**Kick-off: vacuum interrupter bottle for a motor contactor**

Our switchgear customer needs a sealed vacuum interrupter bottle for indoor contactors that start and stop medium-voltage motors. Each contactor uses three side by side. We plan 20,000 bottles a year.

**Electrical**
- 7.2 kV, 400 A, 50 or 60 Hz; breaks 7 kA; withstands a 60 kV impulse with the contacts open.
- At least 60 mm of outside creepage between the live ends.
- No more than 20 W lost at 400 A.

**Fit**
- Within 70 mm diameter and 195 mm length; at most 1.1 kg.
- Fixed end: an M18 x 2.5 stud, 22 mm long from its seat, through a 19 mm hole in a flat busbar. Tightened to 15 Nm.
- Moving end: an M10 x 1.5 tapped hole for the flexible lead and drive rod, with flats for a 16 mm spanner. Tightened to 10 Nm.

**Drive and duty**
- The contactor opens the contacts by 5 mm and can pull with 220 N. Its contact spring presses them shut with 300 N.
- With the drive disconnected, the bottle must hold itself shut with at least 50 N.
- If the drive's stop is lost, the bottle must stop its own travel by 8 mm.
- Allow 1.5 mm of contact wear, visible from outside.
- The moving terminal takes a 100 N push from the side. If a fitter forgets the second spanner, 10 Nm must turn it less than 1 degree.

**Environment**
- Dry indoor air up to 40 °C; terminals up to 105 °C. No maintenance inside the bottle.

**Making it**
We have press, machining, plating, welding and vacuum-furnace shops. Outside suppliers cover castings, forgings, plastics, rubber, glass, technical ceramics, powder metal, springs, fasteners and printed goods.

The designer's answer:

## What the circuit and the drive ask

Closed, the contacts carry the 300 N spring plus whatever force the air adds. A 7 kA fault peaks near 17.5 kA and tries to blow them apart. With 400 N on a contact spot of about 0.36 mm radius, the repulsion is 10⁻⁷ × 17,500² × ln(14/0.36) ≈ 112 N. That leaves a wide margin.

Open, 60 kV stands across 5 mm, a mean field of 12 kV/mm. Every other gap between the two potentials must therefore exceed 5 mm, and edges in the field must be round.

## Where the voltage stands and where the rod moves

| Choice | Taken | Alternative, and why it loses |
|---|---|---|
| Envelope | One 66 mm ceramic between two deep steel cups | Ceramic for the full height with flat steel lids: on cooling, steel shrinks about 0.23 mm more than ceramic at a 28 mm radius (11×10⁻⁶ × 760 K × 28), and a lid cannot bend to follow |
| Vapour shield | Fixed to the stud end | Floating at mid-voltage: needs a ledge inside the ceramic, or a split ceramic with two more vacuum joints |
| Bellows | Inside the bottle, air within it | Beyond a flat lid: leaves thin folds open to knocks; with the same ceramic and lower cup, 115 to the ceramic's end + 1 lid + 47 bellows + 8 guide + 29 terminal ≈ 200 mm, over the limit |
| Twist stop | Three keys in a collar | The 16 mm flats in a moulded bore: 0.1 mm of play a side at a 3.4 mm lever is 1.7 degrees |

The ceramic is 60 mm outside and 50 inside. Each cup is 57 across and 1 thick, and meets the ceramic edge-on, so its thin wall can yield as the joint cools. A 51 x 3 end plate stiffens the fixed cup's floor against the nut's pull.

The fixed shield puts the full voltage between itself and the moving contact. Its 40.4 mm bore round a 28 mm contact leaves 6.2 mm. Its rim curls inward through 270 degrees, which hides the cut edge from the field.

## Breaking the arc

Plain butt discs, 28 x 5, of copper-chromium should keep a 7 kA arc diffuse without slots. Silver-tungsten carbide would chop less current and be gentler on motor windings. I take copper-chromium for breaking and voltage strength. The contactor may then need surge protection; this stays open until the customer says whether it has any.

The vapour shield catches metal before it reaches the ceramic. A second cup on the moving stem keeps spatter off the bellows. A getter strip on the vapour shield binds gas freed later.

## A moving rod in a sealed wall

The bellows is 30 mm inside and 41 outside. Air on its mean diameter shuts the contacts with π/4 × 35.5² × 0.101 ≈ 100 N.

Its free length is 47.5 mm and it is fitted at 47. It works at 42 when open, 41 at the end stop, and 49 after 2 mm of wear. With an estimated stiffness of 14 N/mm:
- holding open at 5 mm takes 100 + 5.5 × 14 = 177 N;
- worn contacts still close with 100 − 1.5 × 14 = 79 N.

The moving cup has a sunk centre with a neck drawn down from it. The upper bellows cuff slides on this neck until the braze freezes, so it absorbs the height tolerance of the whole stack.

## Guiding the stem and catching the spanner

A moulded guide centres the 17.4 mm stem in a bore 4 mm long with 0.2 mm of play. Its sleeve runs on down inside the bellows, with three keys in a 22 mm collar on the stem. A 100 N side push at full travel puts about 250 N on the bearing: 250 / (17.4 × 4) = 3.6 MPa on average.

The keys have 0.06 mm a side, or 0.3 degrees. If they took the whole 10 Nm on worn contacts, each flank would see about 15 MPa. Torque then passes through moulded pegs and a steel ring to the cup. The collar also meets the guide's socket floor after 6 mm, which is the end stop. Contacts worn by 1.5 mm then stop after 7.5 mm; a stop at 7 mm would let them travel 8.5 mm, 0.5 mm too far.

A dot 2 mm across on the stem sinks into the guide as the contacts wear.

## Copper that leaves the furnace soft

Both stems are oxygen-free copper, which brazes in vacuum and gives off little gas. The tightest section is the root of the fixed stem's 2 mm seat: π × 17.4 × 2 ≈ 109 mm², or 3.7 A/mm². The moving end face round the M10 mouth has about 124 mm², the stud's relief 165 mm².

The furnace anneals the copper. At 15 Nm the stud's pull is about 15 / (0.2 × 0.018) = 4.2 kN, or 25 MPa in the relief. It also shears the root of the 2 mm seat at 4,200 / (π × 17.4 × 2) ≈ 38 MPa, where the cup's floor and end plate back the copper. Annealed copper yields in shear at about 30 MPa, so this steel must take part of the load; its share has to be worked out before release. The torque limits must be respected.

## Pieces and how they are made at 20,000 a year

| Piece | Material | Process and what it asks |
|---|---|---|
| Insulator | Alumina | Isostatic pressing, firing, ground ends, metallised and nickel-plated so that the filler wets them; even wall |
| Fixed cup, moving cup | 304L | Deep drawing, ground rims; generous radii |
| End plate | 304L | Stamping, reamed hole |
| Vapour shield | Oxygen-free copper | Drawing in stages, then curling; straight wall |
| Bellows shield | 304L | Drawing; no burr |
| Fixed stem | Oxygen-free copper | Seat upset cold, then turned; thread relief |
| Moving stem | Oxygen-free copper | Extruded and upset, turned, milled; steps fall both ways from the flange |
| Contacts (2) | Copper-chromium | Pressed, sintered, turned; no undercut |
| Bellows | 316L, 0.15 wall | Hydroformed from tube |
| Braze rings (2) | Silver (Ag72Cu28 filler) | Coiled wire |
| Guide ring | 304L | Turned from tube, drilled, tapped |
| Guide | PBT-GF30 V0 | Injection moulded; key flanks shaved parallel |
| Label | Polyester film | Die cut |
| Getter, three M3 x 5 screws | Zr-V-Fe on nickel; stainless | Bought |

## One furnace run, stud down

1. Stack the fixed stem, cup, end plate, contact and vapour shield with its getter. Braze foil lies between the stacked faces.
2. Add the lower braze ring and the ceramic.
3. Put the moving contact under its stem, stack the bellows shield, bellows, moving cup and guide ring from above, and set the group on top with the second braze ring.
4. Pump down and braze at 820 °C. Waved foil at the rims lets gas out, then melts and seals, so no pump-out tube is needed.
5. Put epoxy in the ring's peg holes. Grease the guide, slide it in, set it midway in its key play and drive the screws before the epoxy sets.
6. Condition, test and label.

## Check against the brief

| Target | Verdict |
|---|---|
| 70 x 195 mm | Met: about 60 x 173, or 179 long at full travel |
| 1.1 kg | Met: 0.956 kg |
| Creepage 60 mm | Met: about 66 mm |
| 7.2 kV, 60 kV impulse | To be tested; with the stem central, the smallest inside gap is the 5 mm between the contacts |
| 400 A, 20 W | To be tested; estimate 13 W, mostly at the contact faces |
| Breaks 7 kA | To be tested |
| M18 stud, M10 hole, 16 mm flats | Met: M18 x 2.5, 22 mm long from a 26 mm seat that spans the 19 mm hole; M10 x 1.5, 18 mm deep; flats 16 mm apart, 10 mm long |
| 15 and 10 Nm on the terminals | Not shown at the stud's seat until the steel's share is known; then to be tested in annealed copper |
| Holds shut with 50 N | To be tested; about 79 N when worn, 100 N or more when new |
| Opens 5 mm within 220 N | To be tested; about 177 N |
| Own stop by 8 mm | Not yet sure: 6 mm when new, and 6 + 1.5 = 7.5 mm after 1.5 mm of wear, which leaves 0.5 mm for the stack's height tolerance, still to be added up; as drawn, the bellows is never shorter than 41 mm |
| Wear 1.5 mm, visible | Met: 2 mm |
| 100 N side push | To be tested; 3.6 MPa on the bearing, and 100 N × 157 mm ≈ 16 Nm of bending at the busbar seat |
| Under 1 degree at 10 Nm | To be tested; estimate 0.3 degrees |
| 40 °C air, 105 °C terminals | To be tested; the guide's plastic is the piece to watch |
| No inside maintenance | Met: brazed shut and replaced whole; how long the vacuum lasts is to be tested |

Weak spots still open:
- The bellows takes the first 10 Nm before the keys bear, and may begin to yield near 20 Nm. Fitters should hold the flats.
- 66 mm between bare cups is modest, so the 60 kV test must cover the outside too. The contactor also needs barriers between poles, which the customer has yet to confirm.
- Bellows life under frequent switching needs an endurance test, to a number of operations that we must ask the customer for.

design.py (build123d, millimetres) builds the pieces and their assembly, and ends with product, the parts list, where each made piece names the folder of its shop programs. Its other words: bodies: what moves as one, the first standing still; joins: how the copies of a body hold; joints: a tree, each at 0 in the pose drawn; holds_by: the pair that keeps a setting, or hand, or load; stops: copies that meet at the end of a range; springs: their two ends; order: each copy with the way it comes from, and how far; show: about six seconds of the product at work; stands: false if it is held, hung or bolted down; mounted: what a wall, door or bench holds; part_of: the larger machine; yearly: how many are made in a year; spec: the ratings, loads, sizes and flows of such a product; tools: tool points with their payload; fills: oil, gas, sand, potting or vacuum in a vessel, not drawn.

FILE: design.py
"""Vacuum interrupter for a 7.2 kV, 400 A contactor, standing on its stud with the contacts closed."""
from math import acos, degrees, radians, tan

from build123d import *


# Envelope
CERAMIC_D, CERAMIC_L, CERAMIC_CHAMFER = 60, 66, 0.4
CERAMIC_BORE = 50
CUP_D, FIXED_CUP_H, MOVING_CUP_H = 57, 25, 26
MOVING_CUP_R = 3.5
FIXED_CUP_R = 3
CUP_T = 1
END_PLATE_D, END_PLATE_T = CUP_D - 2 * FIXED_CUP_R, 3  # carries side loads and the nut's pull into the fixed cup
DISH_DEPTH, DISH_R = 4.5, 2  # sunk centre of the moving cup
NECK_L, NECK_R = 5, 1  # drawn down from the dish, into the bellows' upper cuff
BRAZE_GAP = 0.1  # on the diameter
BRAZE_WIRE = 1.5

# Stems
STEM_HOLE = 17.5
STEM_D = STEM_HOLE - BRAZE_GAP
OVERALL_L, STEM_CHAMFER = 173, 0.3
STUD_D, STUD_PITCH, STUD_L, STUD_CHAMFER = 18, 2.5, 22, 1.75  # ISO 261 M18, for the fixed bus; 15 Nm at most
THREAD_DEPTH, THREAD_ROOT, THREAD_ANGLE = 1.55, 0.4, 60
RELIEF_D, RELIEF_L = 14.5, 4
SEAT_D, SEAT_T = 26, 2  # bears on the fixed bus
FLATS_AF, FLATS_L = 16, 10  # ISO 272 spanner
TAP_D, TAP_PITCH, TAP_MOUTH = 10, 1.5, 11  # ISO 261 M10, for lead and drive rod; 10 Nm at most, held by the flats; the guide's keys catch an overload
TAP_L, TAP_DRILL_L, DRILL_POINT = 18, 23, 140
COLLAR_D = 22  # carries the keyways, and stops against the guide
KEYWAY_W, KEYWAY_FLOOR, KEYWAY_SPARE = 6, 8.75, 1  # the floor is measured from the axis
FLANGE_D, FLANGE_T, FLANGE_R = 35, 2, 1.5  # the bellows shield and the bellows stand on it
CUFF_L = 3  # lap of the bellows' lower cuff on the stem
WEAR_DOT_DEPTH, WEAR_DOT_POINT = 0.2, 0.6  # a dot at the back, WEAR across, sinks into the guide as the contacts erode

# Contacts, shields, bellows and getter
CONTACT_D, CONTACT_T, CONTACT_R, CONTACT_BACK_R = 28, 5, 2, 1
SOCKET_D, SOCKET_L = 12, 1.5
SPIGOT_D, SPIGOT_L = SOCKET_D - BRAZE_GAP, SOCKET_L - BRAZE_GAP / 2
SHIELD_T = 0.8
VAPOUR_SHIELD_D, VAPOUR_SHIELD_H, CURL_R, CURL, FOOT_R = 42, 51, 2, 270, 2
FOOT_PLAY = 0.8
FOOT_D = CUP_D - 2 * CUP_T - FOOT_PLAY
BELLOWS_SHIELD_D, BELLOWS_SHIELD_H, BELLOWS_SHIELD_R = 46, 17, 2.5
BELLOWS_D, BELLOWS_BORE, BELLOWS_L, BELLOWS_FREE = 41, 30, 47, 47.5
CUFF_SEAT_D = BELLOWS_BORE - BRAZE_GAP
NECK_BORE = CUFF_SEAT_D - 2 * CUP_T
GETTER_L, GETTER_W, GETTER_T = 30, 8, 0.5
STROKE, FULL_STROKE, WEAR = 5, 6, 2  # the host's stop sets the stroke; the guide stops the full stroke

# Guide
GUIDE_D, GUIDE_T, GUIDE_EDGE = 48, 2.5, 0.3
RIB_D, RIB_H = 44, 1.3
RIB_W, BOSS_D, ROOT_R = 2, 7.5, 0.7
SCREWS, SCREW_CIRCLE, SCREW_START, GUIDE_TURN = 3, 36, 90, 60
COUNTERBORE_D = 6.5
SCREW_D, SCREW_HOLE, COUNTERBORE_L = 3, 3.4, 1.8
VENT_D, VENT_CIRCLE = 4, 27
SLEEVE_D, SLEEVE_L, BEARING_L, SOCKET_PLAY, DRAFT = 27.6, 28, 4, 0.3, 0.5
BEARING_PLAY = 0.2  # on the diameter, at the moulded bore's narrow end
KEY_PLAY, KEY_BORE, KEY_LEAD, KEY_EASE = 0.12, 18.8, 1.5, 0.5  # a key behind each vent limits the stem's twist; js8 in a keyway JS9, it slides at 105 C
PEG_D, PEG_L, PEG_HOLE, PEG_BOSS_D, PEG_TURN = 3.3, 2.5, 3.7, 5.5, 30  # dowel the guide to its ring
RING_D, RING_BORE, RING_T, RING_CHAMFER = 42, 30, 4, 0.8
THREAD_RELIEF_D = 4.4  # keeps the ring's threads clear of the filler

# Label
LABEL_L, LABEL_W, LABEL_T, LABEL_R = 80, 15.5, 0.1, 1
LABEL_DROP, LABEL_TURN = 4, -85

# Heights above the tip of the stud
Z_FIXED_CUP = STUD_L + SEAT_T
Z_END_PLATE = Z_FIXED_CUP + CUP_T
Z_VAPOUR_SHIELD = Z_END_PLATE + END_PLATE_T
Z_CERAMIC = Z_FIXED_CUP + FIXED_CUP_H
Z_MOVING_CUP = Z_CERAMIC + CERAMIC_L
Z_RING = Z_MOVING_CUP + MOVING_CUP_H - DISH_DEPTH
Z_GUIDE = Z_RING + RING_T + RIB_H + GUIDE_T
Z_BELLOWS = Z_RING - CUP_T - BELLOWS_L
Z_CONTACT, Z_GETTER = 58, 34
Z_MOVING_STEM = Z_CONTACT + CONTACT_T
FIXED_STEM_L = Z_CONTACT - CONTACT_T
MOVING_STEM_L = OVERALL_L - Z_MOVING_STEM

# Heights on the moving stem
FLANGE_TO = Z_BELLOWS - SHIELD_T - Z_MOVING_STEM
FLANGE_FROM = FLANGE_TO - FLANGE_T
COLLAR_FROM = FLANGE_TO + SHIELD_T + CUFF_L
GUIDE_AT = Z_GUIDE - Z_MOVING_STEM
COLLAR_TO = GUIDE_AT - BEARING_L - FULL_STROKE
KEYWAY_FROM = GUIDE_AT - SLEEVE_L - FULL_STROKE - KEYWAY_SPARE
WEAR_DOT_AT = GUIDE_AT + WEAR / 2

UP = (Align.CENTER, Align.CENTER, Align.MIN)
DOWN = (Align.CENTER, Align.CENTER, Align.MAX)


def screw_places():
    return PolarLocations(SCREW_CIRCLE / 2, SCREWS, SCREW_START)


def peg_places():
    return PolarLocations(SCREW_CIRCLE / 2, SCREWS, SCREW_START + PEG_TURN)


def vent_places(radius=VENT_CIRCLE / 2, turn=0):
    return PolarLocations(radius, SCREWS, SCREW_START + 180 + turn)


def rim_at(part, z):
    """The outermost edge at that height."""
    return part.edges().filter_by_position(Axis.Z, z - 0.1, z + 0.1).sort_by(SortBy.LENGTH)[-1]


def make_insulator():
    with BuildPart() as insulator:
        with BuildSketch():
            Circle(CERAMIC_D / 2)
            Circle(CERAMIC_BORE / 2, mode=Mode.SUBTRACT)
        extrude(amount=CERAMIC_L)
        chamfer(insulator.edges().filter_by(GeomType.CIRCLE), CERAMIC_CHAMFER)
    return insulator.part


def drawn_cup(diameter, height, thickness, corner, hole):
    """Stands on its floor, which is pierced for a stem."""
    with BuildPart() as cup:
        Cylinder(diameter / 2, height, align=UP)
        fillet(cup.edges().sort_by(Axis.Z)[0], corner)
        offset(amount=-thickness, openings=cup.faces().sort_by(Axis.Z)[-1])
        Hole(hole / 2)
    return cup.part


def make_fixed_cup():
    return drawn_cup(CUP_D, FIXED_CUP_H, CUP_T, FIXED_CUP_R, STEM_HOLE)


def make_end_plate():
    with BuildPart() as plate:
        Cylinder(END_PLATE_D / 2, END_PLATE_T, align=UP)
        Hole(STEM_HOLE / 2)
    return plate.part


def make_moving_cup():
    """Stands on its rim. The dish holds the guide ring, and its neck centres the bellows."""
    slope = degrees(acos(1 - DISH_DEPTH / (2 * DISH_R + CUP_T)))
    with BuildPart() as cup:
        with BuildSketch(Plane.XZ):
            with BuildLine():
                ends = []
                for inset in (0, CUP_T):
                    wall = Line((CUP_D / 2 - inset, 0), (CUP_D / 2 - inset, MOVING_CUP_H - MOVING_CUP_R))
                    shoulder = JernArc(wall @ 1, wall % 1, MOVING_CUP_R - inset, 90)
                    brim = JernArc(shoulder @ 1, shoulder % 1, DISH_R + CUP_T - inset, slope)
                    corner = JernArc(brim @ 1, brim % 1, DISH_R + inset, -slope)
                    floor = Line(corner @ 1, (CUFF_SEAT_D / 2 + NECK_R, MOVING_CUP_H - DISH_DEPTH - inset))
                    throat = JernArc(floor @ 1, floor % 1, NECK_R + CUP_T - inset, 90)
                    neck = Line(throat @ 1, throat @ 1 - (0, NECK_L - NECK_R))
                    ends.append((wall @ 0, neck @ 1))
                for outside, inside in zip(*ends):
                    Line(outside, inside)
            make_face()
        revolve(axis=Axis.Z)
    return cup.part


def make_vapour_shield(curl=CURL, tail=0):
    """Stands on its flange, which the fixed cup's wall centres. The rim curls inward until its cut edge faces the wall, out of the field."""
    with BuildPart() as shield:
        with BuildSketch(Plane.XZ):
            with BuildLine():
                ends = []
                for inset in (0, SHIELD_T):
                    flange = Line((FOOT_D / 2, SHIELD_T - inset), (VAPOUR_SHIELD_D / 2 + FOOT_R, SHIELD_T - inset))
                    foot = JernArc(flange @ 1, flange % 1, FOOT_R + inset, -90)
                    wall = Line(foot @ 1, (VAPOUR_SHIELD_D / 2 - inset, VAPOUR_SHIELD_H - CURL_R))
                    rim = JernArc(wall @ 1, wall % 1, CURL_R - inset, curl)
                    if tail:
                        rim = Line(rim @ 1, rim @ 1 + (rim % 1) * tail)
                    ends.append((flange @ 0, rim @ 1))
                for outside, inside in zip(*ends):
                    Line(outside, inside)
            make_face()
        revolve(axis=Axis.Z)
    return shield.part


def make_bellows_shield():
    return drawn_cup(BELLOWS_SHIELD_D, BELLOWS_SHIELD_H, SHIELD_T, BELLOWS_SHIELD_R, BELLOWS_BORE)


def make_bellows():
    """The lower cuff laps the stem's seat. The upper one slides on the cup's neck until it is brazed, and so takes up the stack's tolerance."""
    with BuildPart() as bellows:
        Cylinder(BELLOWS_D / 2, BELLOWS_L, align=UP)
        Hole(BELLOWS_BORE / 2)
        fillet(bellows.faces().sort_by(Axis.Z)[-1].inner_wires()[0].edges(), NECK_R)
    return bellows.part


def thread_groove():
    """One turn of the stud's groove, beginning a pitch under the tip."""
    root, flank = STUD_D / 2 - THREAD_DEPTH, THREAD_DEPTH + 0.1
    mouth = THREAD_ROOT / 2 + flank * tan(radians(THREAD_ANGLE / 2))
    with BuildPart() as groove:
        with BuildLine() as path:
            Helix(STUD_PITCH, STUD_PITCH, root, center=(0, 0, -STUD_PITCH))
        with BuildSketch(Plane.XZ):
            with Locations((root, -STUD_PITCH)):
                Polygon((0, -THREAD_ROOT / 2), (flank, -mouth), (flank, mouth), (0, THREAD_ROOT / 2), align=None)
        sweep(path=path.line, is_frenet=True)
    return groove.part


def make_fixed_stem():
    thread_l = STUD_L - RELIEF_L
    groove = thread_groove()
    with BuildPart() as stem:
        Cylinder(STUD_D / 2, thread_l, align=UP)
        chamfer(stem.edges().filter_by(GeomType.CIRCLE), STUD_CHAMFER)
        for turn in range(int(thread_l / STUD_PITCH) + 3):
            with Locations((0, 0, turn * STUD_PITCH)):
                add(groove, mode=Mode.SUBTRACT)
        for diameter, start, end in ((RELIEF_D, thread_l, STUD_L), (SEAT_D, STUD_L, Z_FIXED_CUP),
                                     (STEM_D, Z_FIXED_CUP, FIXED_STEM_L), (SPIGOT_D, FIXED_STEM_L, FIXED_STEM_L + SPIGOT_L)):
            with Locations((0, 0, start)):
                Cylinder(diameter / 2, end - start, align=UP)
    return stem.part


def make_moving_stem():
    """Stands on the shoulder that carries the contact."""
    core = (TAP_D - TAP_PITCH) / 2
    point = core / tan(radians(DRILL_POINT / 2))
    with BuildPart() as stem:
        Cylinder(SPIGOT_D / 2, SPIGOT_L, align=DOWN)
        for diameter, start, end in ((STEM_D, 0, MOVING_STEM_L), (FLANGE_D, FLANGE_FROM, FLANGE_TO),
                                     (CUFF_SEAT_D, FLANGE_TO, COLLAR_FROM), (COLLAR_D, COLLAR_FROM, COLLAR_TO)):
            with Locations((0, 0, start)):
                Cylinder(diameter / 2, end - start, align=UP)
        fillet(rim_at(stem, FLANGE_FROM), FLANGE_R)
        chamfer([rim_at(stem, z) for z in (COLLAR_FROM, COLLAR_TO, MOVING_STEM_L)], STEM_CHAMFER)
        for place in vent_places(KEYWAY_FLOOR, GUIDE_TURN):
            with BuildSketch(Plane(place * Plane.YZ.location)):
                SlotCenterPoint((0, COLLAR_TO), (0, KEYWAY_FROM), KEYWAY_W)
            extrude(amount=COLLAR_D / 2, mode=Mode.SUBTRACT)
        with BuildSketch(Plane.XY.offset(MOVING_STEM_L)):
            with GridLocations(FLATS_AF + STEM_D, 0, 2, 1):
                Rectangle(STEM_D, STEM_D)
        extrude(amount=-FLATS_L, mode=Mode.SUBTRACT)
        with Locations((0, 0, MOVING_STEM_L)):
            CounterSinkHole(TAP_D / 2, TAP_MOUTH / 2, TAP_L, 90)
            Hole(core, TAP_DRILL_L)
        with Locations((0, 0, MOVING_STEM_L - TAP_DRILL_L)):
            Cone(0, core, point, align=DOWN, mode=Mode.SUBTRACT)
        with Locations(Location((0, STEM_D / 2, WEAR_DOT_AT), (-90, 0, 0))):
            Hole(WEAR / 2, WEAR_DOT_DEPTH)
            with Locations((0, 0, -WEAR_DOT_DEPTH)):
                Cone(0, WEAR / 2, WEAR_DOT_POINT, align=DOWN, mode=Mode.SUBTRACT)
    return stem.part


def make_contact():
    """Stands on its arcing face."""
    with BuildPart() as contact:
        Cylinder(CONTACT_D / 2, CONTACT_T, align=UP)
        fillet(contact.edges().sort_by(Axis.Z)[0], CONTACT_R)
        fillet(contact.edges().sort_by(Axis.Z)[-1], CONTACT_BACK_R)
        with Locations((0, 0, CONTACT_T)):
            Hole(SOCKET_D / 2, SOCKET_L)
    return contact.part


def make_braze_ring():
    """The filler that stands as a bead where a cup meets the ceramic."""
    with BuildPart() as ring:
        Torus((CUP_D + BRAZE_WIRE) / 2, BRAZE_WIRE / 2)
    return ring.part


def make_guide_ring():
    with BuildPart() as ring:
        Cylinder(RING_D / 2, RING_T, align=UP)
        chamfer(ring.edges().sort_by(Axis.Z)[0], RING_CHAMFER)
        Hole(RING_BORE / 2)
        with screw_places(), Locations(Rotation(180, 0, 0)):
            CounterSinkHole(SCREW_D / 2, THREAD_RELIEF_D / 2, RING_T, 90)
        with peg_places():
            Hole(PEG_HOLE / 2)
    return ring.part


def make_guide(key_stock=0, key_draft=0):
    """Hangs from its top face. Under the bearing, the closed sleeve is a keyed socket for the stem's collar; the vents run on down its outside."""
    socket_l = SLEEVE_L - BEARING_L
    key = (KEYWAY_W - KEY_PLAY) / 2 + key_stock
    root = key + (socket_l - KEY_LEAD) * tan(radians(key_draft))
    with BuildPart() as guide:
        Cylinder(GUIDE_D / 2, GUIDE_T, align=DOWN)
        fillet(guide.edges().sort_by(Axis.Z)[-1], GUIDE_EDGE)
        with BuildSketch(Plane.XY.offset(-GUIDE_T)):
            Circle(SLEEVE_D / 2)
        extrude(amount=SLEEVE_L - GUIDE_T, dir=(0, 0, -1), taper=DRAFT)
        fillet(guide.edges().filter_by_position(Axis.Z, -GUIDE_T, -GUIDE_T).sort_by(SortBy.LENGTH)[0], ROOT_R)
        with BuildSketch(Plane.XY.offset(-GUIDE_T)):
            with BuildSketch(mode=Mode.PRIVATE) as hollow:
                Circle(RIB_D / 2 - RIB_W)
                with screw_places():
                    Circle(BOSS_D / 2, mode=Mode.SUBTRACT)
                with peg_places():
                    Circle(PEG_BOSS_D / 2, mode=Mode.SUBTRACT)
                fillet(hollow.vertices(), RIB_W / 2)
            Circle(RIB_D / 2)
            add(hollow.sketch, mode=Mode.SUBTRACT)
        extrude(amount=-RIB_H)
        with Locations((0, 0, -GUIDE_T - RIB_H)), peg_places():
            Cylinder(PEG_D / 2, PEG_L, align=DOWN)
        with BuildSketch(Plane.XY.offset(-BEARING_L)):
            Circle((COLLAR_D + SOCKET_PLAY) / 2)
        extrude(amount=socket_l, dir=(0, 0, -1), taper=-DRAFT, mode=Mode.SUBTRACT)
        for place in vent_places(KEYWAY_FLOOR):  # the keys' flanks end up parallel, so that their play is the same all along the stroke
            with BuildSketch(Plane(place * Plane.YZ.location)), Locations((0, -SLEEVE_L)):
                Polygon((key - KEY_EASE, 0), (key, KEY_LEAD), (root, socket_l),
                        (-root, socket_l), (-key, KEY_LEAD), (KEY_EASE - key, 0), align=None)
            extrude(amount=(VENT_CIRCLE - VENT_D) / 2 - KEYWAY_FLOOR)
        for bore, top, length in ((KEY_BORE, -BEARING_L, socket_l), (STEM_D + BEARING_PLAY, 0, BEARING_L)):
            with BuildSketch(Plane.XY.offset(top)):
                Circle(bore / 2)
            extrude(amount=length, dir=(0, 0, -1), taper=-DRAFT, mode=Mode.SUBTRACT)
        chamfer(guide.edges().filter_by_position(Axis.Z, -BEARING_L, -BEARING_L).sort_by(SortBy.LENGTH)[-1], GUIDE_EDGE)
        with BuildSketch(), vent_places():
            Circle(VENT_D / 2)
        extrude(amount=SLEEVE_L, dir=(0, 0, -1), taper=-DRAFT, mode=Mode.SUBTRACT)
        with screw_places():
            CounterBoreHole(SCREW_HOLE / 2, COUNTERBORE_D / 2, COUNTERBORE_L)
    return guide.part


def wrapped_strip(diameter, length, width, thickness):
    """Lies round a cylinder, its middle on +x."""
    angle = degrees(length / ((diameter + thickness) / 2))
    with BuildPart() as strip:
        with BuildSketch(Plane.XZ.rotated((0, 0, -angle / 2))):
            with Locations((diameter / 2, 0)):
                Rectangle(thickness, width, align=Align.MIN)
        revolve(axis=Axis.Z, revolution_arc=angle)
    return strip.part


def make_getter():
    return wrapped_strip(VAPOUR_SHIELD_D, GETTER_L, GETTER_W, GETTER_T)


def make_label():
    with BuildPart() as label:
        add(wrapped_strip(CERAMIC_D, LABEL_L, LABEL_W, LABEL_T))
        fillet(label.edges().sort_by(SortBy.LENGTH)[:4], LABEL_R)
    return label.part


def make_guide_screw():
    """ISO 7380 M3 x 5."""
    head_d, head_h, brim, top_d, length, key, key_l = 5.7, 1.65, 0.25, 2.4, 5, 2, 1
    with BuildPart() as screw:
        with BuildSketch(Plane.XZ):
            with BuildLine():
                Polyline((top_d / 2, head_h), (0, head_h), (0, -length), (SCREW_D / 2, -length),
                         (SCREW_D / 2, 0), (head_d / 2, 0), (head_d / 2, brim))
                RadiusArc((head_d / 2, brim), (top_d / 2, head_h), -SCREW_D)
            make_face()
        revolve(axis=Axis.Z)
        with BuildSketch(Plane.XY.offset(head_h)):
            RegularPolygon(key / 2, 6, major_radius=False)
        extrude(amount=-key_l, mode=Mode.SUBTRACT)
    return screw.part


if __name__ == "__main__":
    contact, braze_ring, screw = make_contact(), make_braze_ring(), make_guide_screw()
    assembly = Compound(children=[
        Location((0, 0, 0), (0, 0, 180)) * make_fixed_stem(),  # Fixed stem-1
        Location((0, 0, Z_FIXED_CUP)) * make_fixed_cup(),  # Fixed cup-1
        Location((0, 0, Z_END_PLATE)) * make_end_plate(),  # End plate-1
        Location((0, 0, Z_VAPOUR_SHIELD)) * make_vapour_shield(),  # Vapour shield-1
        Location((0, 0, Z_GETTER)) * make_getter(),  # Getter-1
        Location((0, 0, Z_CONTACT), (180, 0, 0)) * contact,  # Contact-1
        Location((0, 0, Z_CERAMIC)) * make_insulator(),  # Insulator-1
        Location((0, 0, Z_CONTACT)) * contact,  # Contact-2
        Location((0, 0, Z_MOVING_STEM)) * make_moving_stem(),  # Moving stem-1
        Location((0, 0, Z_BELLOWS - SHIELD_T)) * make_bellows_shield(),  # Bellows shield-1
        Location((0, 0, Z_BELLOWS)) * make_bellows(),  # Bellows-1
        Location((0, 0, Z_MOVING_CUP)) * make_moving_cup(),  # Moving cup-1
        Location((0, 0, Z_RING), (0, 0, GUIDE_TURN)) * make_guide_ring(),  # Guide ring-1
        Location((0, 0, Z_CERAMIC - BRAZE_WIRE / 2)) * braze_ring,  # Braze ring-1
        Location((0, 0, Z_MOVING_CUP + BRAZE_WIRE / 2)) * braze_ring,  # Braze ring-2
        Location((0, 0, Z_GUIDE), (0, 0, GUIDE_TURN)) * make_guide(),  # Guide-1
        *[Location((0, 0, Z_GUIDE - COUNTERBORE_L), (0, 0, GUIDE_TURN)) * place * screw for place in screw_places()],  # Guide screw
        Location((0, 0, Z_MOVING_CUP - LABEL_DROP - LABEL_W), (0, 0, LABEL_TURN)) * make_label(),  # Label-1
    ])

ABOVE, BELOW = [0, 0, 1], [0, 0, -1]
GUIDE_SCREWS = [f"Guide screw-{n + 1}" for n in range(SCREWS)]

product = {
    "name": "Vacuum interrupter 7.2 kV 400 A",
    "yearly": 20000,
    "pieces": {
        "Insulator": {"folder": "insulator", "material": "ceramic Al2O3", "finish": "white ceramic"},
        "Fixed cup": {"folder": "fixed_cup", "material": "stainless steel 304L", "finish": "nickel"},
        "Moving cup": {"folder": "moving_cup", "material": "stainless steel 304L", "finish": "polished stainless steel"},
        "End plate": {"folder": "end_plate", "material": "stainless steel 304L", "finish": "stainless steel"},
        "Fixed stem": {"folder": "fixed_stem", "material": "copper OFHC", "finish": "nickel"},
        "Moving stem": {"folder": "moving_stem", "material": "copper OFHC", "finish": "nickel"},
        "Contact": {"folder": "contact", "material": "copper-chromium contact", "finish": "copper"},
        "Vapour shield": {"folder": "vapour_shield", "material": "copper OFHC", "finish": "copper"},
        "Bellows shield": {"folder": "bellows_shield", "material": "stainless steel 304L", "finish": "stainless steel"},
        "Bellows": {"folder": "bellows", "material": "stainless steel 316L", "finish": "stainless steel"},
        "Braze ring": {"folder": "braze_ring", "material": "fine silver", "finish": "silver"},
        "Guide ring": {"folder": "guide_ring", "material": "stainless steel 304L", "finish": "stainless steel"},
        "Guide": {"folder": "guide", "material": "PBT-GF30 V0", "finish": "black plastic"},
        "Label": {"folder": "label", "material": "polyester film", "finish": "white plastic"},
        "Getter": {"bought": "getter strip, Zr-V-Fe on nickel, 30 x 8 x 0.5", "material": "nickel alloy 200", "finish": "nickel", "grams": 1},
        "Guide screw": {"bought": "ISO7380 M3x5", "material": "stainless steel 304", "finish": "stainless steel"},
    },
    "bodies": {
        "envelope": ["Insulator-1"],
        "stem": ["Moving stem-1", "Contact-2", "Bellows shield-1"],
    },
    # One furnace run at 820 C, stud down. Each braze has a washer of Ag72Cu28 foil (outside x bore x thickness), which is laid
    # with the piece that rests on it; it melts into the joint and is not drawn
    "joins": [
        ["Getter-1", "Vapour shield-1", "weld"],  # spot welds
        ["Fixed cup-1", "Fixed stem-1", "braze"],  # 26 x 17.5 x 0.1
        ["End plate-1", "Fixed cup-1", "braze"],  # 50 x 17.5 x 0.05
        ["End plate-1", "Fixed stem-1", "braze"],  # fed by those two
        ["Vapour shield-1", "End plate-1", "braze"],  # 51 x 46 x 0.05
        ["Contact-1", "Fixed stem-1", "braze"],  # 17 x 12 x 0.1
        ["Contact-2", "Moving stem-1", "braze"],  # 17 x 12 x 0.1
        ["Bellows shield-1", "Moving stem-1", "braze"],  # 35 x 30 x 0.05
        ["Bellows-1", "Moving cup-1", "braze"],  # 35 x 30 x 0.1, on the cuff's flared mouth
        ["Guide ring-1", "Moving cup-1", "braze"],  # 40 x 32 x 0.05, cut away at the ring's holes
        # 58 x 54 x 0.1 at each rim, waved 0.5 high: the bottle is pumped out through the waves until they melt
        ["Fixed cup-1", "Insulator-1", "braze"],
        ["Moving cup-1", "Insulator-1", "braze"],
        # Each ring melts onto the ceramic as well as its cup
        ["Braze ring-1", "Fixed cup-1", "braze"],
        ["Braze ring-2", "Moving cup-1", "braze"],
        ["Guide-1", "Guide ring-1", "glue"],  # the guide is set midway in its keys' play; epoxy then fills the play round its pegs
        *[[screw, "Guide ring-1", "glue"] for screw in GUIDE_SCREWS],  # thread locker
        ["Label-1", "Insulator-1", "glue"],
    ],
    "joints": [{"name": "open", "type": "slide", "on": "envelope", "moves": "stem", "at": [0, 0, Z_GUIDE], "axis": ABOVE, "range": [0, FULL_STROKE],
                "holds_by": "load"}],
    "stops": [
        {"joint": "open", "at": 0, "between": ["Contact-2", "Contact-1"]},
        {"joint": "open", "at": FULL_STROKE, "between": ["Moving stem-1", "Guide-1"]},
    ],
    "springs": [{"copy": "Bellows-1", "from": ["envelope", [0, 0, Z_BELLOWS + BELLOWS_L]], "to": ["stem", [0, 0, Z_BELLOWS]]}],
    "fills": [{"in": "Insulator-1", "of": "vacuum", "litres": 0.15}],
    # Inside, each piece stands on the one below. An outer fixture centres stems, cups and ceramic, weights the upper cup, carries the lower braze ring,
    # and sets the guide ring's holes to the stem's flats; it is left out
    "order": [
        {"group": "bottle", "steps": [
            {"put": ["Fixed stem-1"]},
            {"put": ["Fixed cup-1"], "from": ABOVE, "travel": 50},
            {"put": ["End plate-1"], "from": ABOVE, "travel": 45},
            {"put": ["Contact-1"], "from": ABOVE, "travel": 10},
            {"group": "shield", "steps": [{"put": ["Vapour shield-1"]}, {"put": ["Getter-1"], "from": [1, 0, 0], "travel": 15}]},
            {"put": ["@shield"], "from": ABOVE, "travel": 50},
            {"put": ["Braze ring-1"], "from": ABOVE, "travel": 50},
            {"put": ["Insulator-1"], "from": ABOVE, "travel": 50},
            {"group": "moving end", "steps": [
                {"put": ["Moving stem-1"]},
                {"put": ["Contact-2"], "from": BELOW, "travel": 10},
                {"put": ["Bellows shield-1"], "from": ABOVE, "travel": 90},
                {"put": ["Bellows-1"], "from": ABOVE, "travel": 90},
                {"put": ["Moving cup-1"], "from": ABOVE, "travel": 65},
                {"put": ["Guide ring-1"], "from": ABOVE, "travel": 40},
            ]},
            {"put": ["@moving end"], "from": ABOVE, "travel": 65},
            {"put": ["Braze ring-2"], "from": ABOVE, "travel": 65},
        ]},
        {"put": ["@bottle"]},
        {"put": ["Guide-1"], "from": ABOVE, "travel": 60},  # bearing and keys greased
        {"put": GUIDE_SCREWS, "from": ABOVE, "travel": 40},
        {"put": ["Label-1"], "from": [0, -1, 0], "travel": 35},
    ],
    "show": [
        {"move": {"open": STROKE}, "seconds": 1.5}, {"move": {"open": 0}, "seconds": 1.5},
        {"move": {"open": STROKE}, "seconds": 1.5}, {"move": {"open": 0}, "seconds": 1.5},
    ],
    "stands": False,
    "mounted": ["Fixed stem-1"],
    "part_of": "medium-voltage vacuum contactor",
    "spec": {
        "volts": 7200, "amps": 400, "hz": 60, "ka": 7, "bil_kv": 60, "watts_lost": 13,
        "size": [CERAMIC_D, CERAMIC_D, OVERALL_L], "grams": 956,
        "mates": [["Fixed stem-1", "M18"], ["Moving stem-1", "M10"]],
        "loads": [
            {"on": "Moving stem-1", "newtons": 400, "way": BELOW, "at": [0, 0, OVERALL_L]},  # the host's contact spring and the air
            {"on": "Moving stem-1", "newtons": 100, "way": [1, 0, 0], "at": [0, 0, OVERALL_L]},  # a hand's push across the stem
        ],
        # The bellows breathes through the guide's vents
        "flows": [{"of": "air", "bar": 0, "in": [0, VENT_CIRCLE / 2, Z_GUIDE - 1], "out": [0, VENT_CIRCLE / 2, Z_GUIDE - SLEEVE_L - 3], "bore": 1}],
        "swap": {"pull": ABOVE, "grip": "Insulator-1", "live": False, "tools": True},
    },
}
